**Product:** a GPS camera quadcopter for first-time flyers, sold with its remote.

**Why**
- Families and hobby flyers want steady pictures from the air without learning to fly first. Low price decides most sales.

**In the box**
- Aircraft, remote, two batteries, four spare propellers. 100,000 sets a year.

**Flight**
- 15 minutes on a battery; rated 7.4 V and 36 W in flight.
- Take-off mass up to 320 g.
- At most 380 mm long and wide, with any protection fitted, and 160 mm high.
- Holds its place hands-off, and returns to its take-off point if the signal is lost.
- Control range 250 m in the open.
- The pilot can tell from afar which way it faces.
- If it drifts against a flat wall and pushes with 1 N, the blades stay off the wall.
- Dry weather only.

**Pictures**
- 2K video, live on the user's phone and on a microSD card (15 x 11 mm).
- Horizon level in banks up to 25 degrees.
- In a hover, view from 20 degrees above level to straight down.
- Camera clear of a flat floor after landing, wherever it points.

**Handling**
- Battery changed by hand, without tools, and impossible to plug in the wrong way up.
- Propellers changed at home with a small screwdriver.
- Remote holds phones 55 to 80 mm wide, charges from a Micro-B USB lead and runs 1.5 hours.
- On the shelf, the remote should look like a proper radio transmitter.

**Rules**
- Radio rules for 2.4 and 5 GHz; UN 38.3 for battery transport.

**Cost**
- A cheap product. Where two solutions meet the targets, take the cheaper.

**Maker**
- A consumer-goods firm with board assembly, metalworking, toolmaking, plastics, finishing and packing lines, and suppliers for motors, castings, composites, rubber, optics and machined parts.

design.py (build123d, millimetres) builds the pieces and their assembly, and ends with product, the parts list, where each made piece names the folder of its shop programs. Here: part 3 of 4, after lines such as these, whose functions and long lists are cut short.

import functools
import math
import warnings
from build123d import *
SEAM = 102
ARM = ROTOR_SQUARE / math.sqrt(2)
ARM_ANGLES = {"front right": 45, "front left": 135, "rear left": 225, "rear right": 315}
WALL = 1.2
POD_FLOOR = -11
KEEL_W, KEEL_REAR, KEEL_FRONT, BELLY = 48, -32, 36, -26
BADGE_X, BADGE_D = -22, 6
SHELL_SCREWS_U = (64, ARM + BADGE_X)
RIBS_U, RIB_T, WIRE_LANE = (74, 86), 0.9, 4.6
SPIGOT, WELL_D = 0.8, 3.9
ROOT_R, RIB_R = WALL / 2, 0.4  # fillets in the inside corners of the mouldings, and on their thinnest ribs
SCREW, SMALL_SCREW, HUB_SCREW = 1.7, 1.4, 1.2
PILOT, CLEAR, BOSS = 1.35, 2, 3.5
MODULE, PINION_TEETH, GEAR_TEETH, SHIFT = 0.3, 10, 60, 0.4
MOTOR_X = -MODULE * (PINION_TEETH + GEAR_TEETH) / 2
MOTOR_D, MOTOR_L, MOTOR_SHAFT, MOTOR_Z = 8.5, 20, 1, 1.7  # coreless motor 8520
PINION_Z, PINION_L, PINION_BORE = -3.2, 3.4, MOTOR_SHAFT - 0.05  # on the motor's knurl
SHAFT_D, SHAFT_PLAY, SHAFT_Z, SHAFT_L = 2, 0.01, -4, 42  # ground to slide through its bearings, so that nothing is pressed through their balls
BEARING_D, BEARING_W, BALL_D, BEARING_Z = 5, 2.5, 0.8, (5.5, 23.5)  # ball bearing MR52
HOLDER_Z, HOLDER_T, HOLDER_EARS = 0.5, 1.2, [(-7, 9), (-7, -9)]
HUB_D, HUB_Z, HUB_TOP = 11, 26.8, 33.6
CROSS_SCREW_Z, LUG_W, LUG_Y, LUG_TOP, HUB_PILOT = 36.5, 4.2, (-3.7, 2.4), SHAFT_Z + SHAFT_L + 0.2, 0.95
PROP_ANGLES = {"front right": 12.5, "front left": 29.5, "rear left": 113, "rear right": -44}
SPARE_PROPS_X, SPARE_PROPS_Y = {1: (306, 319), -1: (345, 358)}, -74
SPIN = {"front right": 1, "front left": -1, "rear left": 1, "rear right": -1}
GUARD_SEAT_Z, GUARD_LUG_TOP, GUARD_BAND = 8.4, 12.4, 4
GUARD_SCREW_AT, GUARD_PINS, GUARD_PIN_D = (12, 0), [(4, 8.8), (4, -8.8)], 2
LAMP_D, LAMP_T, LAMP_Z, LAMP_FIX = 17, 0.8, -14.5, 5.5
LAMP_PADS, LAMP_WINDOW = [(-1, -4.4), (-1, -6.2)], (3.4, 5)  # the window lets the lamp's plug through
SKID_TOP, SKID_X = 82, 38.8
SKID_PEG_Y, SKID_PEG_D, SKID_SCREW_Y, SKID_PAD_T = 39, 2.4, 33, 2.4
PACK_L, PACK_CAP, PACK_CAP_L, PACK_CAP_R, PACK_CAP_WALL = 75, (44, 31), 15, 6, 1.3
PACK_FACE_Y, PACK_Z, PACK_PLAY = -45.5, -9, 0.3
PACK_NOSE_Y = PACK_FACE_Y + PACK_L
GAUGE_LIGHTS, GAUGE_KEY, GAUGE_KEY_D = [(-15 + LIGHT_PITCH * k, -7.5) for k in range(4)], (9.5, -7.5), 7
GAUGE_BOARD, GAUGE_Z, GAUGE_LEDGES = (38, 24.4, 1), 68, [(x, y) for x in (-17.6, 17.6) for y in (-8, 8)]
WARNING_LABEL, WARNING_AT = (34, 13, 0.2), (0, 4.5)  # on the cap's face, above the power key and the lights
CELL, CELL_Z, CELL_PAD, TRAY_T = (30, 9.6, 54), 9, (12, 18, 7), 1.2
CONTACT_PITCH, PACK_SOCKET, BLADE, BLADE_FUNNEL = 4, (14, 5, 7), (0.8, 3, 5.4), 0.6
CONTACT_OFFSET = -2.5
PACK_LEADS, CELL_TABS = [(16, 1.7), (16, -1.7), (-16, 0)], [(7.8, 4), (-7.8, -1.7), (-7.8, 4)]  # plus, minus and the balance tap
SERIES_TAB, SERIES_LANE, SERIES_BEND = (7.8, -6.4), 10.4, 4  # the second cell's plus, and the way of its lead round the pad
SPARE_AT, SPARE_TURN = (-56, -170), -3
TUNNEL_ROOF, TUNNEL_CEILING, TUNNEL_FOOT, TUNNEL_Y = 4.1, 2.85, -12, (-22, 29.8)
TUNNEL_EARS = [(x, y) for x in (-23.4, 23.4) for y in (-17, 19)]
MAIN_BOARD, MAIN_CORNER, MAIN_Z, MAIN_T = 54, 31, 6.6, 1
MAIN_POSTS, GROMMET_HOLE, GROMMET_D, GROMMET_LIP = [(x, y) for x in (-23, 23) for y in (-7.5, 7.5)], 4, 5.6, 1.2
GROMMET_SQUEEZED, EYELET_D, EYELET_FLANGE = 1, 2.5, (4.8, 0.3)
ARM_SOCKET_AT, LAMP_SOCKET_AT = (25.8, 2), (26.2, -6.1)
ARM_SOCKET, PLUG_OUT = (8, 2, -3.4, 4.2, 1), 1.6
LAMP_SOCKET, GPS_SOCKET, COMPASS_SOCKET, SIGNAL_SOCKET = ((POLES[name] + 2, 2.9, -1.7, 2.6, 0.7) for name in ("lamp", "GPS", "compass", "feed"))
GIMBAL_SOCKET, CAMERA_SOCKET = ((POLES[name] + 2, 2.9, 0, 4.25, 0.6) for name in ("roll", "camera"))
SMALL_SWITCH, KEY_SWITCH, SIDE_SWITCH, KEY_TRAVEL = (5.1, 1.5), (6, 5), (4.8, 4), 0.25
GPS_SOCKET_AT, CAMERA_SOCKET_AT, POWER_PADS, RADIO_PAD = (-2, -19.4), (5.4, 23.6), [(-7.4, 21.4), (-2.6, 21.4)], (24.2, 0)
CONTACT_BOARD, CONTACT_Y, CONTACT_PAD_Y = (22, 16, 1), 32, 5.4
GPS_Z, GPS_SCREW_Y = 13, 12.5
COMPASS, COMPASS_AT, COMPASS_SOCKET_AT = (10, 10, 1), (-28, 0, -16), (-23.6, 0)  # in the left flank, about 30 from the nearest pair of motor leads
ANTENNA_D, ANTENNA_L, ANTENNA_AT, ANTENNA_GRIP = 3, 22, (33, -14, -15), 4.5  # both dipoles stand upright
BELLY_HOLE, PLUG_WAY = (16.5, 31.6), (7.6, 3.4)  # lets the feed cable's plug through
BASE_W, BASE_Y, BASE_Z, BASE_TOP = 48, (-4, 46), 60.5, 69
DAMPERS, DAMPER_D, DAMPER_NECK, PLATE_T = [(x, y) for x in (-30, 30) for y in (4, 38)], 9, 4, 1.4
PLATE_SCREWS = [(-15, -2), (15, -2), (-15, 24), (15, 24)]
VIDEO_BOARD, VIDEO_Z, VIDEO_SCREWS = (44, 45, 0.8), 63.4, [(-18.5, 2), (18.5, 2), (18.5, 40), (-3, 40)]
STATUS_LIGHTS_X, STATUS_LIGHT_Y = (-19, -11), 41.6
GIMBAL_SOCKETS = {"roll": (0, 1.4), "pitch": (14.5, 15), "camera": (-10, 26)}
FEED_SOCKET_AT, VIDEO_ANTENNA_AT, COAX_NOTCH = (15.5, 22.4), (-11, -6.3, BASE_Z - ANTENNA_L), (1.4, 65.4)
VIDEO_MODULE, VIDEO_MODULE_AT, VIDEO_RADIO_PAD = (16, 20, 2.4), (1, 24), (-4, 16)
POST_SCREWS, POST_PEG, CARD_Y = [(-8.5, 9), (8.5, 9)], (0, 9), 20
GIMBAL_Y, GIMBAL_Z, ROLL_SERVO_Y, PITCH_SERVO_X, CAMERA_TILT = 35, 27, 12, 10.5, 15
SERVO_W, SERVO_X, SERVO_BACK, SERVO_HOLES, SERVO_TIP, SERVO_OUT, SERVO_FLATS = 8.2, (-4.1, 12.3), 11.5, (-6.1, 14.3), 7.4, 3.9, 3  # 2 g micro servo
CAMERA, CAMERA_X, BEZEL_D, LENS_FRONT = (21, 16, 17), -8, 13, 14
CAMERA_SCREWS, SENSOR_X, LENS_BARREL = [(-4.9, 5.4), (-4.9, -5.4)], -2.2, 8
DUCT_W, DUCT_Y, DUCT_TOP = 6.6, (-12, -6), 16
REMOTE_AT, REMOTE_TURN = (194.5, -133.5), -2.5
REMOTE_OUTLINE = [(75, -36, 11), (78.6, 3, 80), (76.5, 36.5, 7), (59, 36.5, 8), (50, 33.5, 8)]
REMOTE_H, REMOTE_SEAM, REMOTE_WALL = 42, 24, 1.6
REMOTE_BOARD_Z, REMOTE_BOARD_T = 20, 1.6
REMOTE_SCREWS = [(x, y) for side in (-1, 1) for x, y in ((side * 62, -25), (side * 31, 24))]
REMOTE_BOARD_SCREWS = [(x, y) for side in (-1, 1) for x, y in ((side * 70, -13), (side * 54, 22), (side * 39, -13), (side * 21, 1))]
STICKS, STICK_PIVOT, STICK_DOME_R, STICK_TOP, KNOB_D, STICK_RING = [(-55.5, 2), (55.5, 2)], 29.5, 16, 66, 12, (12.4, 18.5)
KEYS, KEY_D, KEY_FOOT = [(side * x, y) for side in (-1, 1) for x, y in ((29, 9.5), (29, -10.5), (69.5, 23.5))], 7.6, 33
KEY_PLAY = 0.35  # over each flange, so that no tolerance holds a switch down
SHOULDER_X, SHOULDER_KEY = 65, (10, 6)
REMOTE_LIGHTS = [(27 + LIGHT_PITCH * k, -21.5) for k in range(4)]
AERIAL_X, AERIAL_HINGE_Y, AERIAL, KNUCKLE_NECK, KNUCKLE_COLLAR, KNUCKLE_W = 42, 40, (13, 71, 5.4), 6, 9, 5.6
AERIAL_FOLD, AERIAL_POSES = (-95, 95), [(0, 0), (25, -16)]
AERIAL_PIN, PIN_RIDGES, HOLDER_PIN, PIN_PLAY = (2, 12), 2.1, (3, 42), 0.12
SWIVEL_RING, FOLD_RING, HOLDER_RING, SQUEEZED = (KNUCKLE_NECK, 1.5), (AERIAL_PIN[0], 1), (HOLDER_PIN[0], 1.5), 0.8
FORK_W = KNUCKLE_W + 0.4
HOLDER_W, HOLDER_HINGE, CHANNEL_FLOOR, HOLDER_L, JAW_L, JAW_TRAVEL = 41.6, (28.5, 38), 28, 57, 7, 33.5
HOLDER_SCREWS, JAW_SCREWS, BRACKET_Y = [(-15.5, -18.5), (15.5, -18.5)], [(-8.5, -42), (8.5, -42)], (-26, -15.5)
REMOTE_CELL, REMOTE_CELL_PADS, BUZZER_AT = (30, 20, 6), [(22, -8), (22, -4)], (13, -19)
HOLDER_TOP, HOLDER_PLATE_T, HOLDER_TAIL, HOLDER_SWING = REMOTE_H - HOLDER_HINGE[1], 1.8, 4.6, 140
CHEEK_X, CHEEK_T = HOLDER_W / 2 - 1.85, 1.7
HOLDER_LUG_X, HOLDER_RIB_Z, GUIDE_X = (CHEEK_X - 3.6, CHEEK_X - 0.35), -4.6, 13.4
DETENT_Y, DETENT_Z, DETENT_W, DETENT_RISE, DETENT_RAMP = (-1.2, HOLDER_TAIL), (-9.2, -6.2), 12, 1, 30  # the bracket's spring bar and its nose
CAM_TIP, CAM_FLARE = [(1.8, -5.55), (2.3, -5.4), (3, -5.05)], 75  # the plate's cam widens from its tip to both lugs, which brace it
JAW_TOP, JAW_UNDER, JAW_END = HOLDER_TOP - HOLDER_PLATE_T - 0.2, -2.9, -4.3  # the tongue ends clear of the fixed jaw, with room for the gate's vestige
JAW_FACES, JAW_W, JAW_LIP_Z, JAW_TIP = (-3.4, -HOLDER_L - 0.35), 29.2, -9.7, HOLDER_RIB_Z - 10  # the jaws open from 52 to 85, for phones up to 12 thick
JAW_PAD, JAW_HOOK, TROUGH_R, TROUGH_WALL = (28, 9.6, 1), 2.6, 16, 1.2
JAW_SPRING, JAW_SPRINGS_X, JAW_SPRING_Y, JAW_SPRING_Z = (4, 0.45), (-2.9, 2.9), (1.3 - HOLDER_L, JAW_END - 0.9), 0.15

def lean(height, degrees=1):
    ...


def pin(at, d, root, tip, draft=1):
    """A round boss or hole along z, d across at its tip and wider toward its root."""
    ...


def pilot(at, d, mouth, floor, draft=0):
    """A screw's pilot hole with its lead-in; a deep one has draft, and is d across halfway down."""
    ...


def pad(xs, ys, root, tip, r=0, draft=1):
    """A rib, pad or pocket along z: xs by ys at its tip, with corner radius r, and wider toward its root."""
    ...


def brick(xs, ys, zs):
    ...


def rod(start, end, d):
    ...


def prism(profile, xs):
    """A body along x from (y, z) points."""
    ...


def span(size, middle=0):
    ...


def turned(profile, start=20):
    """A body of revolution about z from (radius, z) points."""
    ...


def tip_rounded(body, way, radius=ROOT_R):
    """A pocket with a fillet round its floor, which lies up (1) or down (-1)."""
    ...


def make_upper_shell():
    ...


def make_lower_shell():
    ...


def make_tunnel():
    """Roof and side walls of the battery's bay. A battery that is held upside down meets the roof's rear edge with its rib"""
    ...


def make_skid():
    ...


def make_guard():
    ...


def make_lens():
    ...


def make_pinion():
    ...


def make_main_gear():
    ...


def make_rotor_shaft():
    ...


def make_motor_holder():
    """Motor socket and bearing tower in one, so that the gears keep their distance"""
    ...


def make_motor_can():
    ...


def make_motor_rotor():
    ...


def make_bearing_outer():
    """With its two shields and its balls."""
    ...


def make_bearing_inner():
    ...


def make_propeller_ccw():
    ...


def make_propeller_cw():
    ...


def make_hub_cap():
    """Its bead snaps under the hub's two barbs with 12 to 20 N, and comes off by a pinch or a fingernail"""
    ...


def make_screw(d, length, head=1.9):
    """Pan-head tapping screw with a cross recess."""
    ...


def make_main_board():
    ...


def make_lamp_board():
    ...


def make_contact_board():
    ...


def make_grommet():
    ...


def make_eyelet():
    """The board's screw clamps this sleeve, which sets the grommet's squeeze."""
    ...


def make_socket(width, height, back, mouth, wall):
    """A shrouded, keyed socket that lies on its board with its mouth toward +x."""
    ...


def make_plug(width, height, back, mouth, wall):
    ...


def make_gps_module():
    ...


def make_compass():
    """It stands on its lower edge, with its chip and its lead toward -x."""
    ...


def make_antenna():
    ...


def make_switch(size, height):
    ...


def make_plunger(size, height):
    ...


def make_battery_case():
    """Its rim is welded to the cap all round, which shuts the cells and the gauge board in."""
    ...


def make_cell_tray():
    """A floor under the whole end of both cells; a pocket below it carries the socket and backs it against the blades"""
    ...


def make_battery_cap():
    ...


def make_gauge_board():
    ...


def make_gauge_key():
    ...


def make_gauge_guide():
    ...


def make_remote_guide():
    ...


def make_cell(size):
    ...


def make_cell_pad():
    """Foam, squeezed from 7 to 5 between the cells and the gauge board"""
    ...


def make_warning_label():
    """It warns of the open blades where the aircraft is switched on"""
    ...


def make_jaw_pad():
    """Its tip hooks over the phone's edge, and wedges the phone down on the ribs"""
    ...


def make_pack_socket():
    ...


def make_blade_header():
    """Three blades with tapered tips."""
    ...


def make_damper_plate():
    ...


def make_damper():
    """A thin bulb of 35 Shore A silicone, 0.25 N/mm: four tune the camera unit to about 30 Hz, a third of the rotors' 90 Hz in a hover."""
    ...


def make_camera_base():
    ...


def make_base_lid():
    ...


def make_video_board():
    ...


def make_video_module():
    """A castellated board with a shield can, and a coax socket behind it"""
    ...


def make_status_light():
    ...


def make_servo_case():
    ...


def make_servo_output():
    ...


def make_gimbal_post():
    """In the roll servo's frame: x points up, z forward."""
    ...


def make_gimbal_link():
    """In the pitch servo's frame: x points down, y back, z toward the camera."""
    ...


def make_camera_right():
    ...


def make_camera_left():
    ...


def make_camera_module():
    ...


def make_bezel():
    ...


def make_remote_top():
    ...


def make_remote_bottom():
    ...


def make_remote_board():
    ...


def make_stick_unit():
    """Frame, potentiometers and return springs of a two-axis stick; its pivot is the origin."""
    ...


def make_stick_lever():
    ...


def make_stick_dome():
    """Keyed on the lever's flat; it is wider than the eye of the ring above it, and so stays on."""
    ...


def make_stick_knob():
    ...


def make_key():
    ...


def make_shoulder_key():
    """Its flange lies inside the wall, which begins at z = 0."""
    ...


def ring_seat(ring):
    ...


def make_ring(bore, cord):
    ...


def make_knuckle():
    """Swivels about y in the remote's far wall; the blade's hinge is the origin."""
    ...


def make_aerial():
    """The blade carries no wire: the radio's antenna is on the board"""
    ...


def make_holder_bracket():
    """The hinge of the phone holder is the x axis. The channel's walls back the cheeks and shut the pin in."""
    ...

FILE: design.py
def make_holder_plate():
    top, under, half = HOLDER_TOP, HOLDER_TOP - HOLDER_PLATE_T, HOLDER_W / 2
    (inner, outer), seat = HOLDER_LUG_X, CHEEK_X - lean(top, 0.6) - SQUEEZED * HOLDER_RING[1]
    with BuildPart() as plate:
        add([brick(span(2 * outer), (-13, HOLDER_TAIL), (under, top)), brick(span(HOLDER_W), (-HOLDER_L, -12.6), (under, top))])
        add(brick(span(HOLDER_W), span(0.5, -12.85), (top - 0.25, top)), mode=Mode.SUBTRACT)
        # Lugs with square heels and seats for the friction rings, the cam that keeps the holder shut, and the fixed jaw
        with BuildPart():
            with BuildSketch(Plane.YZ):
                Circle(top - 0.1)
                Polygon((0.1 - top, 0), (0, 0.1 - top), (HOLDER_TAIL - 0.1, 0.1 - top), (HOLDER_TAIL, under), (-top, under), align=None)
            extrude(amount=outer, both=True)
            add([pad(sorted((side * inner, side * (outer - 0.1))), span(10), under + 0.1, -top, draft=0.7) for side in (1, -1)], mode=Mode.INTERSECT)
        add(prism([(1.65, under), *CAM_TIP, (3.15, under)], span(2 * inner + 1)) & pad(span(DETENT_W), (0, HOLDER_TAIL), under, DETENT_Z[1], draft=CAM_FLARE))
        add([pad(span(JAW_W), (JAW_FACES[0], JAW_FACES[0] + 1.4), under, JAW_TIP), pad(span(2 * inner + 1), (JAW_FACES[0] + 0.1, JAW_FACES[0] + 1.3), under, -1.4)])
        # Four ribs stiffen the plate and keep the phone off the screws; the inner two guide the jaw
        add([pad(span(1.1, side * x), (1 - HOLDER_L, end), under, HOLDER_RIB_Z, draft=0.6) for side in (1, -1) for x, end in ((GUIDE_X, JAW_FACES[0] + 0.5), (inner + 1.3, -10))])
        add([pin(at, BOSS - 0.1, under, JAW_UNDER - 0.2, 0.7) for at in JAW_SCREWS])
        add([pad(span(3.2, x), (0.1 - HOLDER_L, JAW_SPRING_Y[0]), under, JAW_SPRING_Z - 1.5) for x in JAW_SPRINGS_X])
        add([rod((-half, 0, 0), (half, 0, 0), HOLDER_PIN[0] + PIN_PLAY), *(rod((side * seat, 0, 0), (side * half, 0, 0), ring_seat(HOLDER_RING)) for side in (1, -1))], mode=Mode.SUBTRACT)
        add([cut for at in JAW_SCREWS for cut in pilot(at, PILOT, JAW_UNDER - 0.2, under, 0.7)], mode=Mode.SUBTRACT)
    return plate.part


def make_holder_jaw():
    top, under, lip = HOLDER_TOP, JAW_TOP, (-HOLDER_L - JAW_L, JAW_FACES[1] + lean(JAW_TIP - JAW_LIP_Z))
    with BuildPart() as jaw:
        add([pad(span(HOLDER_W - 0.4), lip, top, JAW_LIP_Z, 1), pad(span(25), (lip[1] - 0.5, JAW_END), under, JAW_UNDER)])
        add(pad(span(JAW_W), (JAW_FACES[1] - 1.6, JAW_FACES[1]), JAW_LIP_Z, JAW_TIP))
        fillet([jaw.edges().filter_by(Axis.X).sort_by_distance((0, y, z))[0] for y, z in ((lip[1], JAW_UNDER), (JAW_FACES[1] - 1.6, JAW_LIP_Z))], ROOT_R)
        add([tip_rounded(pad(span(4, 5.6 * k), span(JAW_L - 3, sum(lip) / 2), top + 0.1, JAW_LIP_Z + 1.3, 0.6), -1, RIB_R) for k in range(-3, 4)], mode=Mode.SUBTRACT)
        # Slots for the guide screws, pockets before them, and channels for the springs
        add([pad(span(BOSS + 0.3, x), (y - BOSS / 2 - 0.1, y + JAW_TRAVEL + BOSS / 2), under + 0.1, JAW_UNDER - 0.1, BOSS / 2 - 0.05) for x, y in JAW_SCREWS], mode=Mode.SUBTRACT)
        add([tip_rounded(pad(span(4.6, x * 1.04), (lip[1] + 0.8, y - 3.4), under + 0.1, JAW_UNDER + 1.3, 1), -1) for x, y in JAW_SCREWS], mode=Mode.SUBTRACT)
        channel = pad(span(JAW_SPRING[0] + 0.3), (-HOLDER_L, JAW_SPRING_Y[1]), under + 0.1, JAW_UNDER + 1)
        channel = channel.fillet(ROOT_R, channel.edges().group_by(Axis.Z)[0].sort_by(SortBy.LENGTH)[-2:])
        add([Pos(x, 0) * channel for x in JAW_SPRINGS_X], mode=Mode.SUBTRACT)
    return jaw.part


def make_jaw_spring():
    with BuildPart() as spring:
        Cylinder(JAW_SPRING[0] / 2, JAW_SPRING_Y[1] - JAW_SPRING_Y[0], align=(Align.CENTER, Align.CENTER, Align.MIN))
        Cylinder(JAW_SPRING[0] / 2 - JAW_SPRING[1], 100, mode=Mode.SUBTRACT)
    return spring.part


def make_pin(d, length):
    with BuildPart() as dowel:
        Cylinder(d / 2, length, align=(Align.CENTER, Align.CENTER, Align.MIN))
        chamfer(dowel.edges().filter_by(GeomType.CIRCLE), 0.1 * d)
    return dowel.part


def make_grooved_pin():
    d, length = AERIAL_PIN
    with BuildPart() as grooved:
        add(make_pin(d, length))
        add(turned([(0, length / 2), (d / 2, length / 2), (PIN_RIDGES / 2, 0.75 * length), (PIN_RIDGES / 2, length - 0.25), (0, length - 0.25)]))
    return grooved.part


# Places

DOWN, ACROSS = Rot(180, 0, 0), Rot(0, 90, 0)
BODY = Pos(0, 0, SEAM)
ARMS = {name: BODY * Rot(0, 0, angle) for name, angle in ARM_ANGLES.items()}
PODS = {name: arm * Pos(ARM, 0, 0) for name, arm in ARMS.items()}

ROTORS = {name: pod * Rot(0, 0, PROP_ANGLES[name] - ARM_ANGLES[name]) for name, pod in PODS.items()}
PACKS = [BODY * Pos(0, PACK_NOSE_Y, PACK_Z) * Rot(90, 0, 0), Pos(*SPARE_AT, 0) * Rot(0, 0, SPARE_TURN)]
PROPS = {spin: [*(rotor for name, rotor in ROTORS.items() if SPIN[name] == spin), *(Pos(x, SPARE_PROPS_Y, LUG_TOP) * Rot(0, 0, 90) * DOWN for x in xs)] for spin, xs in SPARE_PROPS_X.items()}
MAIN_TOP = MAIN_Z + MAIN_T
VIDEO_TOP = VIDEO_Z + VIDEO_BOARD[2]
CONTACTS = BODY * Pos(0, CONTACT_Y + CONTACT_BOARD[2], PACK_Z) * Rot(90, 0, 0)
ARM_PLUGS, LAMP_PLUGS = ([arm * Pos(*at, MAIN_TOP) for arm in ARMS.values()] for at in (ARM_SOCKET_AT, LAMP_SOCKET_AT))
MOTORS = {spin: [pod * Pos(MOTOR_X, 0, MOTOR_Z) for name, pod in PODS.items() if SPIN[name] == spin] for spin in (1, -1)}
GPS_PLUG, COMPASS_PLUG = BODY * Pos(*GPS_SOCKET_AT, MAIN_TOP), BODY * Pos(*COMPASS_SOCKET_AT, MAIN_TOP) * Rot(0, 0, 180)
SIGNAL_PLUGS = [BODY * Pos(*CAMERA_SOCKET_AT, MAIN_TOP) * Rot(0, 0, 90), Pos(*FEED_SOCKET_AT, VIDEO_TOP) * Rot(0, 0, 90)]
*GIMBAL_PLUGS, CAMERA_PLUG = [Location(Plane((x, y - GIMBAL_SOCKET[1] / 2, VIDEO_Z), x_dir=(0, 0, -1), z_dir=(0, 1, 0))) for x, y in GIMBAL_SOCKETS.values()]
SERVOS = [Location(Plane((0, ROLL_SERVO_Y, GIMBAL_Z), x_dir=(0, 0, 1), z_dir=(0, 1, 0))), Location(Plane((PITCH_SERVO_X, GIMBAL_Y, GIMBAL_Z), x_dir=(0, 0, -1), z_dir=(-1, 0, 0)))]
EYE = Pos(CAMERA_X, GIMBAL_Y, GIMBAL_Z) * Rot(-CAMERA_TILT, 0, 0) * Location(Plane((0, 0, 0), x_dir=(0, 1, 0), z_dir=(1, 0, 0)))
OUTPUTS = [SERVOS[0], EYE * Pos(0, 0, PITCH_SERVO_X - CAMERA_X) * DOWN]
REMOTE = Pos(*REMOTE_AT, 0) * Rot(0, 0, REMOTE_TURN)
REMOTE_BOARD_TOP = REMOTE_BOARD_Z + REMOTE_BOARD_T
PIVOTS = [REMOTE * Pos(*at, STICK_PIVOT) for at in STICKS]
KNUCKLES = [REMOTE * Pos(side * AERIAL_X, AERIAL_HINGE_Y, REMOTE_SEAM) * Rot(0, swivel, 0) for side, (swivel, _) in zip((-1, 1), AERIAL_POSES)]
AERIALS = [knuckle * Rot(fold, 0, 0) for knuckle, (_, fold) in zip(KNUCKLES, AERIAL_POSES)]
HOLDER = REMOTE * Pos(0, *HOLDER_HINGE)
SHOULDERS = [REMOTE * Pos(side * SHOULDER_X, REMOTE_OUTLINE[2][1] - REMOTE_WALL - KEY_PLAY, REMOTE_SEAM) * Rot(-90, 0, 0) for side in (-1, 1)]
SWITCHES = {
    "Gauge": [pack * Pos(*GAUGE_KEY, GAUGE_Z + GAUGE_BOARD[2]) for pack in PACKS],
    "Key": [REMOTE * Pos(*at, REMOTE_BOARD_TOP) for at in KEYS],
    "Side": [place * Pos(0, 0, -1 - SIDE_SWITCH[1]) for place in SHOULDERS],
}


def point(place, *at):
    return [round(v, 3) for v in (place * Pos(*at)).position]


def way(place, *direction):
    return [round(v, 4) for v in ((place * Pos(*direction)).position - place.position).normalized()]


def cable(d, colour, *stations):
    """A cable through stations of (body, place, point, direction)."""
    return {"d": d, "finish": f"{colour} plastic", "through": [[body, point(place, *at), way(place, *heading)] for body, place, at, heading in stations]}


def lead(d, colour, place, *stations, body="frame"):
    return cable(d, colour, *((body, place, at, heading) for at, heading in stations))


def arm_leads(name):
    """The motor and the lamp each come with their own two leads and plug. The colours tell a motor's way of turning: plus first, then minus."""
    arm, up, down, inward = ARMS[name], (0, 0, 1), (0, 0, -1), (-1, 0, 0)
    tag = ARM + MOTOR_X - MOTOR_D / 2 - 0.5

    def along_arm(v, at, socket, pole):
        plug_u, plug_v, plug_z = at[0] + socket[3] + PLUG_OUT, at[1] + pole, MAIN_TOP + socket[1] / 2
        return [*(((u, v, -1.8), inward) for u in RIBS_U[::-1]), ((SHELL_SCREWS_U[0], v, -0.2), (-1, 0, 0.3)), ((plug_u + 4, plug_v, plug_z), inward), ((plug_u, plug_v, plug_z), inward)]

    leads = []
    for k, colour in zip((-1, 1), ("white", "black") if SPIN[name] > 0 else ("red", "blue")):
        v = 0.45 * k
        leads.append(lead(0.8, colour, arm, ((tag, v, MOTOR_Z + MOTOR_L - 1.2), down), ((tag, v, 7.6), down), ((tag - 3.1, v + 1.5, 4.2), (-0.9, 0.44, 0)), ((ARM + BADGE_X - 3, WIRE_LANE + v, 3), (-1, 0.1, -0.4)),
                          *along_arm(WIRE_LANE + v, ARM_SOCKET_AT, ARM_SOCKET, k)))
    for (x, y), k, colour in zip(LAMP_PADS, (-1, 1), ("yellow", "grey")):
        v = -WIRE_LANE - 0.45 * k
        leads.append(lead(0.7, colour, arm, ((ARM + x, y, LAMP_Z), up), ((ARM + x, y, POD_FLOOR + 0.8), up), ((ARM + x - 3.4, y, -6.8), inward), ((ARM - 12, v, -6), (-1, 0, 0.2)),
                          *along_arm(v, LAMP_SOCKET_AT, LAMP_SOCKET, -0.5 * k)))
    return leads


def pack_leads(pack, body):
    """Three leads from the gauge board to the socket, three to the cells' tabs, and the link between the cells: all are soldered before the core goes into its case.
    Plus and minus lie side by side on the far side from the compass, so that their fields cancel."""
    up, down, foot = (0, 0, 1), (0, 0, -1), PACK_SOCKET[2] - 3
    leads = []
    for (x, y), colour in zip(PACK_LEADS, ("red", "black", "white")):
        side, lane = math.copysign(1, x), 0.4 * y
        leads.append(lead(1.3, colour, pack, ((x, y, GAUGE_Z), down), ((x, lane, GAUGE_Z - 8), down), ((x, lane, foot + 4.2), down), ((x - side * 4.2, lane + CONTACT_OFFSET / 2, foot), (-side, -0.3, 0)),
                          ((side * PACK_SOCKET[0] / 2, lane + CONTACT_OFFSET, foot), (-side, 0, 0)), body=body))
    for at, colour in zip(CELL_TABS, ("red", "black", "white")):
        leads.append(lead(1.3, colour, pack, ((*at, CELL_Z + CELL[2]), up), ((*at, GAUGE_Z), up), body=body))
    # The link puts the cells in series: it joins the second cell's plus to the first cell's minus, which is the balance tap.
    ahead, back, left, (_, minus, tap) = (0, 1, 0), (0, -1, 0), (-1, 0, 0), CELL_TABS
    link = [(SERIES_TAB, back), ((SERIES_TAB[0] - SERIES_BEND, -SERIES_LANE), left), ((SERIES_BEND - SERIES_LANE, -SERIES_LANE), left), ((-SERIES_LANE, SERIES_BEND - SERIES_LANE), ahead), ((-SERIES_LANE, minus[1]), ahead), (tap, (1, 1, 0))]
    leads.append(lead(1.3, "white", pack, *(((*at, CELL_Z + CELL[2] + 0.65), heading) for at, heading in link), body=body))
    return leads


def body_leads():
    up, down, ahead, back, left, right = (0, 0, 1), (0, 0, -1), (0, 1, 0), (0, -1, 0), (-1, 0, 0), (1, 0, 0)
    signal_z, signal_out, world = MAIN_TOP + SIGNAL_SOCKET[1] / 2, SIGNAL_SOCKET[3] + PLUG_OUT, Location()
    leads = []
    for (x, y), colour in zip(POWER_PADS, ("black", "red")):
        rise = CONTACT_Y - 0.8
        leads.append(lead(1.6, colour, BODY, ((x, rise, PACK_Z + CONTACT_PAD_Y), up), ((x, rise, MAIN_TOP), up), ((x, (rise + y) / 2, MAIN_TOP + (rise - y) / 2), back), ((x, y, MAIN_TOP), down)))
    # A loop in the GPS cable lets it be plugged in with the upper shell lifted.
    x, y = GPS_SOCKET_AT
    leads.append(lead(1.2, "grey", BODY, ((x + signal_out, y, signal_z), right), ((13, -15, 10.6), (1, 1, 0)), ((18.6, -3, 11), ahead), ((18.6, 5, 11.6), ahead), ((15, 8.8, 12.6), left),
                      ((11.6, 5, 13.4), back), ((13.4, -8, 13), back), ((9.5, -12, GPS_Z - 0.8), left)))
    x, y, z = COMPASS_AT
    out = COMPASS_SOCKET_AT[0] - signal_out
    leads.append(lead(1, "grey", BODY, ((out, y, signal_z), left), ((out - 3.4, y, signal_z - 3.4), down), ((x - 1, y, z + COMPASS[1] + 1), down), ((x - 1, y, z + COMPASS[1] - 1), down)))
    x, y, z = ANTENNA_AT
    leads.append(lead(0.8, "black", BODY, ((*RADIO_PAD, MAIN_TOP + 1.2), right), ((29.5, -5, 10), (0.4, -1, 0.1)), ((x - 1, y + 2.8, z + ANTENNA_L + 3), (0.35, -1, 0)), ((x, y, z + ANTENNA_L), down)))
    x, y, z = VIDEO_ANTENNA_AT
    leads.append(lead(0.8, "black", world, ((*VIDEO_RADIO_PAD, VIDEO_TOP + 2.4), back), ((0, 9, 67), (0.3, -1, 0)), ((-4, 4.6, 67), left), ((x, -1.6, COAX_NOTCH[1] + 1.2), back), ((x, y, COAX_NOTCH[1] - 2.4), down), ((x, y, z + ANTENNA_L), down)))
    # The feed cable's loop in the nose pays out when the camera unit is lowered off its dampers.
    x, y = CAMERA_SOCKET_AT
    feed_z = VIDEO_TOP + SIGNAL_SOCKET[1] / 2
    hole_x, hole_y = BELLY_HOLE
    for k, colour in ((-0.8, "red"), (0, "black"), (0.8, "grey")):
        loop = [((x + k, y + signal_out, signal_z), ahead), ((-1, 34.4 + k, 7), (-1, 0.2, -0.3)), ((-6.4, 34.8 + k, 2.2), down), ((-1.6, 34.8 + k, -2.6), right), ((10, 34.8 + k, -3), (1, -0.1, -0.2)), ((hole_x, hole_y + k, -12), down)]
        leads.append(cable(0.8, colour, *(("frame", BODY, at, heading) for at, heading in loop),
                           ("frame", world, (hole_x + k, hole_y, feed_z + 5), down), ("frame", world, (FEED_SOCKET_AT[0] + k, FEED_SOCKET_AT[1] + signal_out, feed_z), back)))
    # The pitch servo's and the camera's leads hang in loops that cover the whole of roll and pitch.
    ends = {name: ("frame", world, (*at, VIDEO_Z - GIMBAL_SOCKET[3] - PLUG_OUT), up) for name, at in GIMBAL_SOCKETS.items()}
    leads.append(cable(1, "black", ("frame", SERVOS[0], (SERVO_X[1], 0, 1.5 - SERVO_BACK), right), ends["roll"]))
    leads.append(cable(1, "black", ("roll link", SERVOS[1], (SERVO_X[0], 0, 1.5 - SERVO_BACK), left), ("roll link", world, (18, 29, 38), back), ("roll link", world, (13, 19, 35), (-0.3, -1, -0.2)),
                       ("frame", world, (13.5, 10, 43), up), ends["pitch"]))
    duct = DUCT_Y[0] + 2.2
    leads.append(cable(1, "black", ("camera", EYE, (SENSOR_X, -1.6, 0), left), ("camera", EYE, (duct + 3.6, -1.6, 0), left), ("camera", EYE, (duct, 2, 0), ahead), ("camera", EYE, (duct, DUCT_TOP, 0), ahead),
                       ("roll link", world, (-14, 31, 51), left), ("roll link", world, (-21, 24, 44), (0, -1, -0.6)), ("frame", world, (-15, 15, 45), (0.7, 0.2, 1)), ends["camera"]))
    for (x, y), colour in zip(REMOTE_CELL_PADS, ("red", "black")):
        leads.append(lead(1, colour, REMOTE, ((REMOTE_CELL[0] / 2, y, REMOTE_WALL + 4.5), right), ((x, y, REMOTE_WALL + 12), up), ((x, y, REMOTE_BOARD_Z), up)))
    return leads


def copies(piece, *numbers):
    return [f"{piece}-{n}" for n in numbers]


def every(piece, count, first=1):
    return copies(piece, *range(first, first + count))


def put(names, direction=None, travel=30):
    step = {"put": [names] if isinstance(names, str) else names}
    return {**step, "from": list(direction), "travel": travel} if direction else step


def group(name, *steps):
    return {"group": name, "steps": list(steps)}


def made(folder, material, finish="black plastic", **more):
    return {"folder": folder, "material": material, "finish": finish, **more}


def bought(name, material, finish, grams):
    return {"bought": name, "material": material, "finish": finish, "grams": grams}


if __name__ == "__main__":
    screws = {size: make_screw(*size) for size in [(SCREW, 6), (SCREW, 8), (SMALL_SCREW, 4), (SMALL_SCREW, 5), (SMALL_SCREW, 6), (HUB_SCREW, 6), (2.2, 9.5)]}
    skid, guard, lens, lamp_board, grommet, antenna = make_skid(), make_guard(), make_lens(), make_lamp_board(), make_grommet(), make_antenna()
    holder, can, motor_rotor, pinion, gear, shaft = make_motor_holder(), make_motor_can(), make_motor_rotor(), make_pinion(), make_main_gear(), make_rotor_shaft()
    outer_ring, inner_ring, propeller_ccw, propeller_cw, hub_cap = make_bearing_outer(), make_bearing_inner(), make_propeller_ccw(), make_propeller_cw(), make_hub_cap()
    arm_socket, lamp_socket, signal_socket, gimbal_socket = (make_socket(*sizes) for sizes in (ARM_SOCKET, LAMP_SOCKET, SIGNAL_SOCKET, GIMBAL_SOCKET))
    arm_plug, lamp_plug, signal_plug, gimbal_plug = (make_plug(*sizes) for sizes in (ARM_SOCKET, LAMP_SOCKET, SIGNAL_SOCKET, GIMBAL_SOCKET))
    case, cap, gauge_board, gauge_key, gauge_guide = make_battery_case(), make_battery_cap(), make_gauge_board(), make_gauge_key(), make_gauge_guide()
    cell, cell_pad, cell_tray, pack_socket, gauge_switch = make_cell(CELL), make_cell_pad(), make_cell_tray(), make_pack_socket(), make_switch(*SMALL_SWITCH)
    damper, status_light, servo_case, servo_output = make_damper(), make_status_light(), make_servo_case(), make_servo_output()
    stick_unit, stick_lever, stick_dome, stick_knob = make_stick_unit(), make_stick_lever(), make_stick_dome(), make_stick_knob()
    key, key_switch, shoulder_key, side_switch = make_key(), make_switch(*KEY_SWITCH), make_shoulder_key(), make_switch(*SIDE_SWITCH)
    gauge_plunger, key_plunger, side_plunger = (make_plunger(*sizes) for sizes in (SMALL_SWITCH, KEY_SWITCH, SIDE_SWITCH))
    knuckle, aerial, aerial_pin, jaw_spring, jaw_pad = make_knuckle(), make_aerial(), make_grooved_pin(), make_jaw_spring(), make_jaw_pad()
    swivel_ring, fold_ring, holder_ring = (make_ring(*sizes) for sizes in (SWIVEL_RING, FOLD_RING, HOLDER_RING))
    eyelet, jaw_screw, board_screw, warning_label = make_eyelet(), make_screw(SCREW, 4, 3.2), make_screw(SCREW, 8, 3.2), make_warning_label()
    pods = list(PODS.values())
    front, rear = pods[:2], pods[2:]
    skids = [Rot(0, 0, 0), Rot(0, 0, 180)]

    assembly = Compound(children=[
        BODY * make_lower_shell(),  # Lower shell-1
        BODY * make_upper_shell(),  # Upper shell-1
        *[arm * Pos(u, 0, -SPIGOT - 1.4) * DOWN * screws[SCREW, 6] for arm in ARMS.values() for u in SHELL_SCREWS_U],  # Shell screw
        BODY * make_tunnel(),  # Battery tunnel-1
        *[BODY * Pos(*at, TUNNEL_FOOT + 1.4) * screws[SCREW, 6] for at in TUNNEL_EARS],  # Tunnel screw
        *[place * skid for place in skids],  # Skid
        *[place * Pos(SKID_X, end * SKID_SCREW_Y, SKID_TOP - SKID_PAD_T) * DOWN * screws[SCREW, 8] for place in skids for end in (1, -1)],  # Skid screw
        *[pod * holder for pod in pods],  # Motor holder
        *[pod * Pos(*at, HOLDER_Z + HOLDER_T + 0.6) * screws[SCREW, 6] for pod in pods for at in HOLDER_EARS],  # Holder screw
        *[place * can for place in MOTORS[1]],  # Motor can A
        *[place * can for place in MOTORS[-1]],  # Motor can B
        *[place * motor_rotor for place in MOTORS[1]],  # Motor rotor A
        *[place * motor_rotor for place in MOTORS[-1]],  # Motor rotor B
        *[pod * Pos(MOTOR_X, 0, PINION_Z) * pinion for pod in pods],  # Pinion
        *[pod * Rot(0, 0, 180 / GEAR_TEETH) * gear for pod in pods],  # Main gear
        *[rotor * Pos(0, 0, SHAFT_Z) * shaft for rotor in ROTORS.values()],  # Rotor shaft
        *[pod * Pos(0, 0, z) * outer_ring for pod in pods for z in BEARING_Z],  # Bearing outer ring
        *[pod * Pos(0, 0, z) * inner_ring for pod in pods for z in BEARING_Z],  # Bearing inner ring
        *[place * propeller_ccw for place in PROPS[1]],  # Propeller A
        *[place * propeller_cw for place in PROPS[-1]],  # Propeller B
        *[rotor * Pos(0, LUG_Y[1], CROSS_SCREW_Z) * Rot(-90, 0, 0) * screws[HUB_SCREW, 6] for rotor in ROTORS.values()],  # Hub screw
        *[rotor * Pos(0, 0, HUB_TOP) * hub_cap for rotor in ROTORS.values()],  # Hub cap
        *[pod * guard for pod in pods],  # Guard
        *[pod * Pos(*GUARD_SCREW_AT, GUARD_LUG_TOP) * screws[SCREW, 8] for pod in pods],  # Guard screw
        *[pod * Pos(0, 0, LAMP_Z) * DOWN * lamp_board for pod in front],  # Red lamp board
        *[pod * Pos(0, 0, LAMP_Z) * DOWN * lamp_board for pod in rear],  # Green lamp board
        *[pod * Pos(-LAMP_FIX, 0, LAMP_Z - LAMP_T) * DOWN * screws[SCREW, 6] for pod in pods],  # Lamp screw
        *[pod * Pos(0, 0, POD_FLOOR) * lens for pod in front],  # Front lens
        *[pod * Pos(0, 0, POD_FLOOR) * lens for pod in rear],  # Rear lens
        BODY * Pos(0, 0, MAIN_Z) * make_main_board(),  # Main board-1
        *[BODY * Pos(*at, MAIN_Z) * grommet for at in MAIN_POSTS],  # Grommet
        *[BODY * Pos(*at, MAIN_Z) * eyelet for at in MAIN_POSTS],  # Eyelet
        *[BODY * Pos(*at, MAIN_TOP + GROMMET_SQUEEZED) * board_screw for at in MAIN_POSTS],  # Board screw
        *[place * arm_socket for place in ARM_PLUGS],  # Arm socket
        *[place * arm_plug for place in ARM_PLUGS],  # Arm plug
        *[place * lamp_socket for place in LAMP_PLUGS],  # Lamp socket
        *[place * lamp_plug for place in LAMP_PLUGS],  # Lamp plug
        *[place * signal_socket for place in SIGNAL_PLUGS],  # Signal socket
        *[place * signal_plug for place in SIGNAL_PLUGS],  # Signal plug
        GPS_PLUG * make_socket(*GPS_SOCKET),  # GPS socket-1
        GPS_PLUG * make_plug(*GPS_SOCKET),  # GPS plug-1
        COMPASS_PLUG * make_socket(*COMPASS_SOCKET),  # Compass socket-1
        COMPASS_PLUG * make_plug(*COMPASS_SOCKET),  # Compass plug-1
        CONTACTS * make_contact_board(),  # Contact board-1
        CONTACTS * Pos(0, CONTACT_OFFSET, CONTACT_BOARD[2]) * make_blade_header(),  # Blade header-1
        BODY * Pos(0, 0, GPS_Z) * make_gps_module(),  # GPS module-1
        *[BODY * Pos(0, side * GPS_SCREW_Y, GPS_Z) * DOWN * screws[SMALL_SCREW, 4] for side in (1, -1)],  # GPS screw
        BODY * Pos(*COMPASS_AT) * make_compass(),  # Compass module-1
        *[place * antenna for place in (BODY * Pos(*ANTENNA_AT), Pos(*VIDEO_ANTENNA_AT))],  # Antenna
        Pos(0, 0, 0) * make_damper_plate(),  # Damper plate-1
        *[BODY * Pos(*at, BELLY - PLATE_T) * DOWN * screws[SCREW, 6] for at in PLATE_SCREWS],  # Plate screw
        *[Pos(*at, BASE_Z) * damper for at in DAMPERS],  # Damper
        Pos(0, 0, 0) * make_camera_base(),  # Camera base-1
        Pos(0, 0, 0) * make_base_lid(),  # Base lid-1
        *[Pos(*at, BASE_Z) * DOWN * screws[SCREW, 8] for at in VIDEO_SCREWS],  # Base screw
        Pos(0, 0, VIDEO_Z) * make_video_board(),  # Video board-1
        Pos(*VIDEO_MODULE_AT, VIDEO_TOP) * make_video_module(),  # Video module-1
        Pos(STATUS_LIGHTS_X[0], STATUS_LIGHT_Y, VIDEO_TOP) * status_light,  # Red status light-1
        Pos(STATUS_LIGHTS_X[1], STATUS_LIGHT_Y, VIDEO_TOP) * status_light,  # Blue status light-1
        *[place * gimbal_socket for place in GIMBAL_PLUGS],  # Gimbal socket
        *[place * gimbal_plug for place in GIMBAL_PLUGS],  # Gimbal plug
        CAMERA_PLUG * make_socket(*CAMERA_SOCKET),  # Camera socket-1
        CAMERA_PLUG * make_plug(*CAMERA_SOCKET),  # Camera plug-1
        SERVOS[0] * make_gimbal_post(),  # Gimbal post-1
        *[Pos(*at, BASE_Z - PLATE_T) * DOWN * screws[SCREW, 6] for at in POST_SCREWS],  # Post screw
        *[place * servo_case for place in SERVOS],  # Servo case
        *[place * servo_output for place in OUTPUTS],  # Servo output
        *[place * Pos(x, 0, -1) * DOWN * screws[SMALL_SCREW, 4] for place in SERVOS for x in SERVO_HOLES],  # Servo screw
        SERVOS[1] * make_gimbal_link(),  # Gimbal link-1
        SERVOS[0] * Pos(0, 0, SERVO_TIP + 1.4) * screws[SMALL_SCREW, 5],  # Link screw-1
        EYE * make_camera_right(),  # Camera right half-1
        EYE * Pos(0, 0, CAMERA[0] / 2 - WALL) * DOWN * screws[SMALL_SCREW, 5],  # Pitch screw-1
        EYE * Rot(0, 90, 0) * make_camera_module(),  # Camera module-1
        EYE * make_camera_left(),  # Camera left half-1
        *[EYE * Pos(*at, -2) * DOWN * screws[SMALL_SCREW, 6] for at in CAMERA_SCREWS],  # Camera screw
        EYE * Pos(CAMERA[1] / 2 + 0.05, 0, 0) * Rot(0, 90, 0) * make_bezel(),  # Lens bezel-1
        *[pack * case for pack in PACKS],  # Battery case
        *[pack * cap for pack in PACKS],  # Battery cap
        *[pack * Pos(0, side * CELL[1] / 2, CELL_Z) * cell for pack in PACKS for side in (1, -1)],  # Cell
        *[pack * Pos(0, 0, CELL_Z + CELL[2]) * cell_pad for pack in PACKS],  # Cell pad
        *[pack * cell_tray for pack in PACKS],  # Cell tray
        *[pack * Pos(0, CONTACT_OFFSET, 0) * pack_socket for pack in PACKS],  # Pack socket
        *[pack * Pos(0, 0, GAUGE_Z) * gauge_board for pack in PACKS],  # Gauge board
        *[place * gauge_switch for place in SWITCHES["Gauge"]],  # Gauge switch
        *[place * gauge_plunger for place in SWITCHES["Gauge"]],  # Gauge plunger
        *[pack * Pos(*GAUGE_KEY, 0) * gauge_key for pack in PACKS],  # Gauge key
        *[pack * Pos(*GAUGE_LIGHTS[0], PACK_L - PACK_CAP_WALL) * gauge_guide for pack in PACKS],  # Gauge light guide
        *[pack * Pos(*WARNING_AT, PACK_L) * warning_label for pack in PACKS],  # Warning label
        REMOTE * make_remote_bottom(),  # Remote bottom-1
        REMOTE * make_remote_top(),  # Remote top-1
        *[REMOTE * Pos(*at, REMOTE_SEAM - SPIGOT - REMOTE_WALL) * DOWN * screws[2.2, 9.5] for at in REMOTE_SCREWS],  # Remote screw
        REMOTE * Pos(0, 0, REMOTE_WALL) * make_cell(REMOTE_CELL),  # Remote cell-1
        REMOTE * Pos(0, 0, REMOTE_BOARD_Z) * make_remote_board(),  # Remote board-1
        *[REMOTE * Pos(*at, REMOTE_BOARD_TOP) * screws[SCREW, 6] for at in REMOTE_BOARD_SCREWS],  # Remote board screw
        *[place * stick_unit for place in PIVOTS],  # Stick unit
        *[place * stick_lever for place in PIVOTS],  # Stick lever
        *[place * stick_dome for place in PIVOTS],  # Stick dome
        *[place * stick_knob for place in PIVOTS],  # Stick knob
        *[place * key_switch for place in SWITCHES["Key"]],  # Key switch
        *[place * key_plunger for place in SWITCHES["Key"]],  # Key plunger
        *[REMOTE * Pos(*at, 0) * key for at in KEYS],  # Key
        *[place * side_switch for place in SWITCHES["Side"]],  # Side switch
        *[place * side_plunger for place in SWITCHES["Side"]],  # Side plunger
        *[place * shoulder_key for place in SHOULDERS],  # Shoulder key
        REMOTE * Pos(*REMOTE_LIGHTS[0], REMOTE_H - REMOTE_WALL) * make_remote_guide(),  # Remote light guide-1
        *[place * knuckle for place in KNUCKLES],  # Aerial knuckle
        *[place * aerial for place in AERIALS],  # Aerial blade
        *[place * ACROSS * Pos(0, 0, -AERIAL_PIN[1] / 2) * aerial_pin for place in AERIALS],  # Aerial pin
        *[place * ACROSS * Pos(0, 0, side * (FORK_W - SQUEEZED * FOLD_RING[1]) / 2) * fold_ring for place in KNUCKLES for side in (1, -1)],  # Fold ring
        *[place * Pos(0, REMOTE_OUTLINE[-1][1] - AERIAL_HINGE_Y - REMOTE_WALL - SQUEEZED * SWIVEL_RING[1] / 2, 0) * Rot(90, 0, 0) * swivel_ring for place in KNUCKLES],  # Swivel ring
        HOLDER * make_holder_bracket(),  # Holder bracket-1
        *[HOLDER * Pos(*at, CHANNEL_FLOOR - REMOTE_WALL - HOLDER_HINGE[1]) * DOWN * screws[SCREW, 6] for at in HOLDER_SCREWS],  # Bracket screw
        HOLDER * ACROSS * Pos(0, 0, -HOLDER_PIN[1] / 2) * make_pin(*HOLDER_PIN),  # Holder pin-1
        *[HOLDER * ACROSS * Pos(0, 0, side * (CHEEK_X - lean(HOLDER_TOP, 0.6) - SQUEEZED * HOLDER_RING[1] / 2)) * holder_ring for side in (1, -1)],  # Holder ring
        HOLDER * make_holder_plate(),  # Holder plate-1
        HOLDER * make_holder_jaw(),  # Holder jaw-1
        *[HOLDER * Pos(*at, JAW_UNDER - 0.2) * DOWN * jaw_screw for at in JAW_SCREWS],  # Jaw screw
        *[HOLDER * Pos(x, JAW_SPRING_Y[0], JAW_SPRING_Z) * Rot(-90, 0, 0) * jaw_spring for x in JAW_SPRINGS_X],  # Jaw spring
        *[HOLDER * Pos(0, y, JAW_TIP) * Rot(0, 0, turn) * Rot(91, 0, 0) * Pos(0, JAW_PAD[1] / 2 + 0.2, 0) * jaw_pad for y, turn in zip(JAW_FACES, (0, 180))],  # Jaw pad
    ])

    UP, BELOW = (0, 0, 1), (0, 0, -1)
    PROPELLERS = ["Propeller A-1", "Propeller B-1", "Propeller A-2", "Propeller B-2"]
    SPARES = [*every("Propeller A", 2, 3), *every("Propeller B", 2, 3)]
    LENSES = [*every("Front lens", 2), *every("Rear lens", 2)]
    LAMPS = [*every("Red lamp board", 2), *every("Green lamp board", 2)]
    MAIN_SOCKETS, UNDER_SOCKETS = ["GPS socket-1", "Signal socket-1", "Compass socket-1"], [*every("Gimbal socket", 2), "Camera socket-1"]
    CORNERS = list(enumerate(ARM_ANGLES, 1))
    SIDES = list(enumerate(("left", "right"), 1))
    BUTTONS = [(kind, n, cap_name) for kind, cap_name in (("Gauge", "Gauge key"), ("Key", "Key"), ("Side", "Shoulder key")) for n in range(1, len(SWITCHES[kind]) + 1)]
    MOTOR_COPIES = [copy.removeprefix("Propeller ") for copy in PROPELLERS]
    CANS, ARMATURES = ([f"Motor {part} {copy}" for copy in MOTOR_COPIES] for part in ("can", "rotor"))
    # Seen on its shaft, which points down, a motor turns the same way as its propeller does from above.
    MOTOR = "coreless brushed motor 8520 with knurled shaft, 7.4 V, 8500 rpm/V, 0.65 ohm, 1.9 A rated, 2.8 A peak"
    MOTOR_A, MOTOR_B = f"{MOTOR}, counter-clockwise, white and black leads", f"{MOTOR}, clockwise, red and blue leads"
    BEARING = "ball bearing MR52ZZ 2x5x2.5"
    SERVO = "micro servo 2 g, 5 V, 25 mN m, with gears and potentiometer"
    STICK = "two-axis joystick, 10k potentiometers, spring return"

    SCREW_SIZES = {
        "Shell screw": "1.7x6", "Tunnel screw": "1.7x6", "Skid screw": "1.7x8", "Holder screw": "1.7x6", "Hub screw": "1.2x6", "Guard screw": "1.7x8", "Lamp screw": "1.7x6",
        "GPS screw": "1.4x4", "Plate screw": "1.7x6", "Base screw": "1.7x8", "Post screw": "1.7x6", "Servo screw": "1.4x4", "Link screw": "1.4x5",
        "Pitch screw": "1.4x5", "Camera screw": "1.4x6", "Remote screw": "2.2x9.5", "Remote board screw": "1.7x6", "Bracket screw": "1.7x6",
    }

    def pack_copies(n):
        singles = ("Battery case", "Battery cap", "Cell pad", "Cell tray", "Pack socket", "Gauge board", "Gauge switch", "Gauge light guide", "Warning label")
        return [*(f"{piece}-{n}" for piece in singles), *every("Cell", 2, 2 * n - 1)]

    def pack_joins(n):
        return [
            [f"Battery cap-{n}", f"Battery case-{n}", "weld"], [f"Cell tray-{n}", f"Battery case-{n}", "glue"], [f"Pack socket-{n}", f"Cell tray-{n}", "glue"], [f"Gauge switch-{n}", f"Gauge board-{n}", "solder"],
            *([cell_copy, f"{piece}-{n}", "glue"] for cell_copy in every("Cell", 2, 2 * n - 1) for piece in ("Cell tray", "Cell pad")),
            [f"Gauge board-{n}", f"Cell pad-{n}", "glue"], [f"Gauge light guide-{n}", f"Battery cap-{n}", "glue"], [f"Warning label-{n}", f"Battery cap-{n}", "glue"],
        ]

    def pack_steps(n):
        """The core is wired in the open and slid into its case. The cap lies face down with its key in it, and the case is welded on."""
        out, inside = way(PACKS[n - 1], 0, 0, 1), way(PACKS[n - 1], 0, 0, -1)
        return [
            group(f"gauge {n}", put(f"Gauge board-{n}"), put([f"Gauge switch-{n}", f"Gauge plunger-{n}"], out, 10)),
            group(f"core {n}", put(f"Cell tray-{n}"), put(f"Pack socket-{n}", inside, 10), put(f"Cell-{2 * n}", out, 10), put(f"Cell-{2 * n - 1}", out, 60), put(f"Cell pad-{n}", out, 10), put(f"@gauge {n}", out, 10)),
            group(f"case {n}", put(f"Battery case-{n}"), put(f"@core {n}", out, 80)),
            group(f"battery {n}", put(f"Battery cap-{n}"), put([f"Gauge key-{n}", f"Gauge light guide-{n}"], inside, 25), put(f"@case {n}", inside, 25), put(f"Warning label-{n}", out, 10)),
        ]

    def drive_steps(n):
        bearing = lambda k: [f"Bearing outer ring-{k}", f"Bearing inner ring-{k}"]
        return [
            group(f"motor {n}", put([CANS[n - 1], ARMATURES[n - 1]]), put(f"Pinion-{n}", BELOW, 8)),
            group(f"shaft {n}", put(f"Rotor shaft-{n}"), put(f"Main gear-{n}", UP, 45)),
            group(f"drive {n}", put(f"Motor holder-{n}"), put(bearing(2 * n - 1), BELOW, 10), put(bearing(2 * n), UP, 6), put(f"@motor {n}", UP, 30), put(f"@shaft {n}", BELOW, 45)),
        ]

    def remote_steps():
        """The top lies face down and takes everything that is loose. The bottom, in which all is fast, comes on last."""
        steps = [
            group("remote board", put("Remote board-1"), *(put([f"{kind} switch-{n}", f"{kind} plunger-{n}"], UP, 10) for kind, n, _ in BUTTONS if kind != "Gauge"),
                  *(put([f"Stick unit-{n}", f"Stick lever-{n}"], UP, 10) for n, _ in SIDES)),
            group("phone holder", put("Holder plate-1"), put(every("Jaw spring", 2), BELOW, 12), put("Holder jaw-1", BELOW, 20), put(every("Jaw screw", 2), BELOW, 15),
                  put("Jaw pad-1", way(REMOTE, 0, -1, -1), 12), put("Jaw pad-2", way(REMOTE, 0, 1, -1), 12), put("Holder ring-1", way(REMOTE, 1, 0, 0), 5), put("Holder ring-2", way(REMOTE, -1, 0, 0), 5),
                  put("Holder bracket-1", BELOW, 20), put("Holder pin-1", way(REMOTE, 1, 0, 0), 45)),
            group("remote bottom", put("Remote bottom-1"), put("Remote cell-1", UP), put("@remote board", UP), put(every("Remote board screw", 8), UP), put(every("Stick dome", 2), UP), put(every("Stick knob", 2), UP)),
        ]
        for n, place in enumerate(KNUCKLES, 1):
            steps.append(group(
                f"aerial {n}", put(f"Aerial knuckle-{n}"), {"put": [f"Swivel ring-{n}"], "in_place": "opened"},  # stretched over the flange
                put(f"Fold ring-{2 * n - 1}", way(place, 1, 0, 0), 5), put(f"Fold ring-{2 * n}", way(place, -1, 0, 0), 5), put(f"Aerial blade-{n}", way(place, 0, 1, 0), 10), put(f"Aerial pin-{n}", way(place, 1, 0, 0), 16)))
        return [*steps, group(
            "remote", put("Remote top-1"), put("@phone holder", UP, 25), put(every("Bracket screw", 2), BELOW, 15), put([*every("Key", 6), "Remote light guide-1"], BELOW, 25),
            put(every("Shoulder key", 2), BELOW), put("@aerial 1", BELOW), put("@aerial 2", BELOW), put("@remote bottom", BELOW, 50), put(every("Remote screw", 4), BELOW, 35))]

    product = {
        "name": "GPS camera quadcopter",
        "yearly": 100000,
        "balances": True,  # it flies
        "pieces": {
            "Lower shell": made("lower_shell", "ABS"),
            "Upper shell": made("upper_shell", "ABS"),
            "Battery tunnel": made("tunnel", "PC-ABS"),
            "Skid": made("skid", "ABS"),
            "Guard": made("guard", "PP"),
            "Motor holder": made("motor_holder", "PA6-GF30"),
            "Pinion": made("pinion", "acetal (POM)", "white plastic"),
            "Main gear": made("main_gear", "PA6", "white plastic"),
            "Rotor shaft": made("rotor_shaft", "stainless steel 420", "stainless steel"),
            "Propeller A": made("propeller_ccw", "PA6"),
            "Propeller B": made("propeller_cw", "PA6"),
            "Hub cap": made("hub_cap", "PP"),
            "Front lens": made("lens", "PC", "#ff5a78 plastic"),
            "Rear lens": made("lens", "PC", "#1ee6aa plastic"),
            "Red lamp board": made("lamp_red", "FR4", "white plastic"),
            "Green lamp board": made("lamp_green", "FR4", "white plastic"),
            "Main board": made("main_board", "FR4", "green plastic"),
            "Contact board": made("contact_board", "FR4", "green plastic"),
            "Video board": made("video_board", "FR4", "green plastic"),
            "Gauge board": made("gauge_board", "FR4", "green plastic"),
            "Remote board": made("remote_board", "FR4", "green plastic"),
            "Damper": made("damper", "silicone", "black rubber"),
            "Damper plate": made("damper_plate", "ABS"),
            "Camera base": made("camera_base", "ABS"),
            "Base lid": made("base_lid", "ABS"),
            "Gimbal post": made("gimbal_post", "PC"),
            "Gimbal link": made("gimbal_link", "PC"),
            "Camera right half": made("camera_right", "ABS"),
            "Camera left half": made("camera_left", "ABS"),
            "Lens bezel": made("bezel", "ABS", "silver paint"),
            "Battery case": made("battery_case", "PC-ABS V0"),
            "Battery cap": made("battery_cap", "PC-ABS V0"),
            "Gauge key": made("gauge_key", "PC", "#55585e plastic"),
            "Gauge light guide": made("gauge_guide", "PC", "clear"),
            "Cell pad": made("cell_pad", "foam", "dark grey rubber"),
            "Cell tray": made("cell_tray", "PC-ABS V0"),
            "Remote bottom": made("remote_bottom", "ABS"),
            "Remote top": made("remote_top", "ABS"),
            "Stick dome": made("stick_dome", "ABS", "silver paint"),
            "Stick knob": made("stick_knob", "ABS", "silver paint"),
            "Key": made("key", "ABS"),
            "Shoulder key": made("shoulder_key", "ABS"),
            "Remote light guide": made("remote_guide", "PC", "clear"),
            "Aerial knuckle": made("knuckle", "acetal (POM)"),
            "Aerial blade": made("aerial", "ABS"),
            "Holder bracket": made("holder_bracket", "acetal (POM)"),
            "Holder plate": made("holder_plate", "ABS"),
            "Holder jaw": made("holder_jaw", "ABS"),
            "Jaw pad": made("jaw_pad", "rubber", "black rubber"),
            "Jaw spring": made("jaw_spring", "stainless steel 304", "stainless steel"),
            "Motor can A": bought(MOTOR_A, "steel", "nickel", 4),
            "Motor can B": bought(MOTOR_B, "steel", "nickel", 4),
            "Motor rotor A": bought(MOTOR_A, "steel", "steel", 1.2),
            "Motor rotor B": bought(MOTOR_B, "steel", "steel", 1.2),
            "Bearing outer ring": bought(BEARING, "steel", "steel", 0.14),
            "Bearing inner ring": bought(BEARING, "steel", "steel", 0.06),
            "Servo case": bought(SERVO, "plastic", "black plastic", 2),
            "Servo output": bought(SERVO, "plastic", "white plastic", 0.2),
            "Camera module": bought("2K camera module with M8 lens, 3.3 V 0.3 W", "plastic", "#14181f plastic", 2.5),
            "Video module": bought("Wi-Fi video transmitter module for a 2K USB camera, with encoder, RAM, flash, core supplies, 5 GHz radio and U.FL socket, 3.3 V 1.3 W", "FR4", "steel", 1.8),
            "GPS module": bought("GPS receiver with 18 mm patch, 3.3 V 0.15 W", "ceramic", "#c9b48c plastic", 7),
            "Compass module": bought("compass module QMC5883L with lead, 3.3 V", "FR4", "blue plastic", 0.3),
            "Grommet": bought("silicone grommet M2 for a 4 mm hole", "silicone", "grey rubber", 0.07),
            "Eyelet": bought("brass eyelet 2.5 x 3.3 for a grommet", "brass", "brass", 0.09),
            "Antenna": bought("sleeve dipole antenna 2.4 and 5 GHz with coax", "brass", "brass", 0.6),
            "Arm socket": bought("socket Molex Pico-Lock 2.0, 2 poles 6 A, side entry", "nylon", "black plastic", 0.2),
            "Arm plug": bought("plug Molex Pico-Lock 2.0, 2 poles 6 A", "nylon", "black plastic", 0.1),
            "Lamp socket": bought("socket JST SH 2 poles 1 A, side entry", "nylon", "white plastic", 0.05),
            "Lamp plug": bought("plug JST SH 2 poles 1 A", "nylon", "white plastic", 0.03),
            "Signal socket": bought("socket JST SH 6 poles 1 A, side entry", "nylon", "white plastic", 0.1),
            "Signal plug": bought("plug JST SH 6 poles 1 A", "nylon", "white plastic", 0.05),
            "GPS socket": bought("socket JST SH 4 poles 1 A, side entry", "nylon", "white plastic", 0.08),
            "GPS plug": bought("plug JST SH 4 poles 1 A", "nylon", "white plastic", 0.05),
            "Compass socket": bought("socket JST SH 5 poles 1 A, side entry", "nylon", "white plastic", 0.09),
            "Compass plug": bought("plug JST SH 5 poles 1 A", "nylon", "white plastic", 0.05),
            "Gimbal socket": bought("socket JST SH 3 poles 1 A, top entry", "nylon", "white plastic", 0.08),
            "Gimbal plug": bought("plug JST SH 3 poles 1 A", "nylon", "white plastic", 0.04),
            "Camera socket": bought("socket JST SH 4 poles 1 A, top entry", "nylon", "white plastic", 0.1),
            "Camera plug": bought("plug JST SH 4 poles 1 A", "nylon", "white plastic", 0.05),
            "Blade header": bought("battery blade connector 3 poles 15 A, male", "brass", "gold", 0.6),
            "Pack socket": bought("battery blade connector 3 poles 15 A, female", "nylon", "black plastic", 0.9),
            "Red status light": bought("LED 3 mm red, right angle", "plastic", "red plastic", 0.1),
            "Blue status light": bought("LED 3 mm blue, right angle", "plastic", "blue plastic", 0.1),
            "Cell": bought("lithium polymer pouch cell 3.7 V 1500 mAh 15 C", "aluminium", "aluminium", 29),
            "Gauge switch": bought("tact switch TS-1187A 5.1 x 5.1 x 1.5", "plastic", "steel", 0.05),
            "Gauge plunger": bought("tact switch TS-1187A 5.1 x 5.1 x 1.5", "plastic", "brass", 0.01),
            "Warning label": bought("polyester label 34 x 13, printed 'Warning: open blades. Keep hands, hair and face away. Age 14+'", "plastic", "yellow plastic", 0.1),
            "Remote cell": bought("lithium polymer pouch cell 602030, 3.7 V 300 mAh, with protection and thermistor", "aluminium", "aluminium", 7),
            "Stick unit": bought(STICK, "plastic", "steel", 4),
            "Stick lever": bought(STICK, "plastic", "steel", 1),
            "Key switch": bought("tact switch 6 x 6", "plastic", "black plastic", 0.2),
            "Key plunger": bought("tact switch 6 x 6", "plastic", "black plastic", 0.03),
            "Side switch": bought("tact switch, right angle", "plastic", "black plastic", 0.15),
            "Side plunger": bought("tact switch, right angle", "plastic", "black plastic", 0.02),
            "Aerial pin": bought("grooved pin ISO 8745 2x12", "steel", "zinc steel", 0.3),
            "Holder pin": bought("steel axle 3 x 42", "steel", "nickel", 2.3),
            "Swivel ring": {"bought": "ORING 6x1.5"},
            "Fold ring": {"bought": "ORING 2x1"},
            "Holder ring": {"bought": "ORING 3x1.5"},
            **{name: {**bought(f"washer-head tapping screw 1.7x{length}", "steel", "zinc steel", 0.2), "threads": [{"male": True, "d": SCREW, "pitch": -0.77, "from": [0, 0, 0], "to": [0, 0, -length]}]}
               for name, length in (("Jaw screw", 4), ("Board screw", 8))},
            **{name: {"bought": f"TAPPING {size}", "finish": "blackened steel" if name == "Holder screw" else "zinc steel"} for name, size in SCREW_SIZES.items()},
        },
        "bodies": {
            "frame": [],
            **{f"{name} rotor": [f"Rotor shaft-{n}", f"Main gear-{n}", PROPELLERS[n - 1], f"Hub screw-{n}", f"Hub cap-{n}", *every("Bearing inner ring", 2, 2 * n - 1)] for n, name in CORNERS},
            **{f"{name} motor": [ARMATURES[n - 1], f"Pinion-{n}"] for n, name in CORNERS},
            "roll link": ["Servo output-1", "Gimbal link-1", "Link screw-1", "Servo case-2", *every("Servo screw", 2, 3)],
            "camera": ["Servo output-2", "Camera right half-1", "Camera left half-1", "Camera module-1", "Lens bezel-1", "Pitch screw-1", *every("Camera screw", 2)],
            "battery": pack_copies(1),
            **{f"{name} stick": [f"Stick lever-{n}", f"Stick dome-{n}", f"Stick knob-{n}"] for n, name in SIDES},
            **{f"{name} knuckle": [f"Aerial knuckle-{n}", f"Swivel ring-{n}", *every("Fold ring", 2, 2 * n - 1)] for n, name in SIDES},
            **{f"{name} aerial": [f"Aerial blade-{n}", f"Aerial pin-{n}"] for n, name in SIDES},
            "phone holder": ["Holder plate-1", "Jaw pad-1", *every("Jaw screw", 2), *every("Jaw spring", 2), *every("Holder ring", 2)],
            "phone jaw": ["Holder jaw-1", "Jaw pad-2"],
            **{f"{cap_name.lower()} {n}": [f"{kind} plunger-{n}", f"{cap_name}-{n}"] for kind, n, cap_name in BUTTONS},
        },
        "beside": ["Battery case-2", "Remote bottom-1", *SPARES],
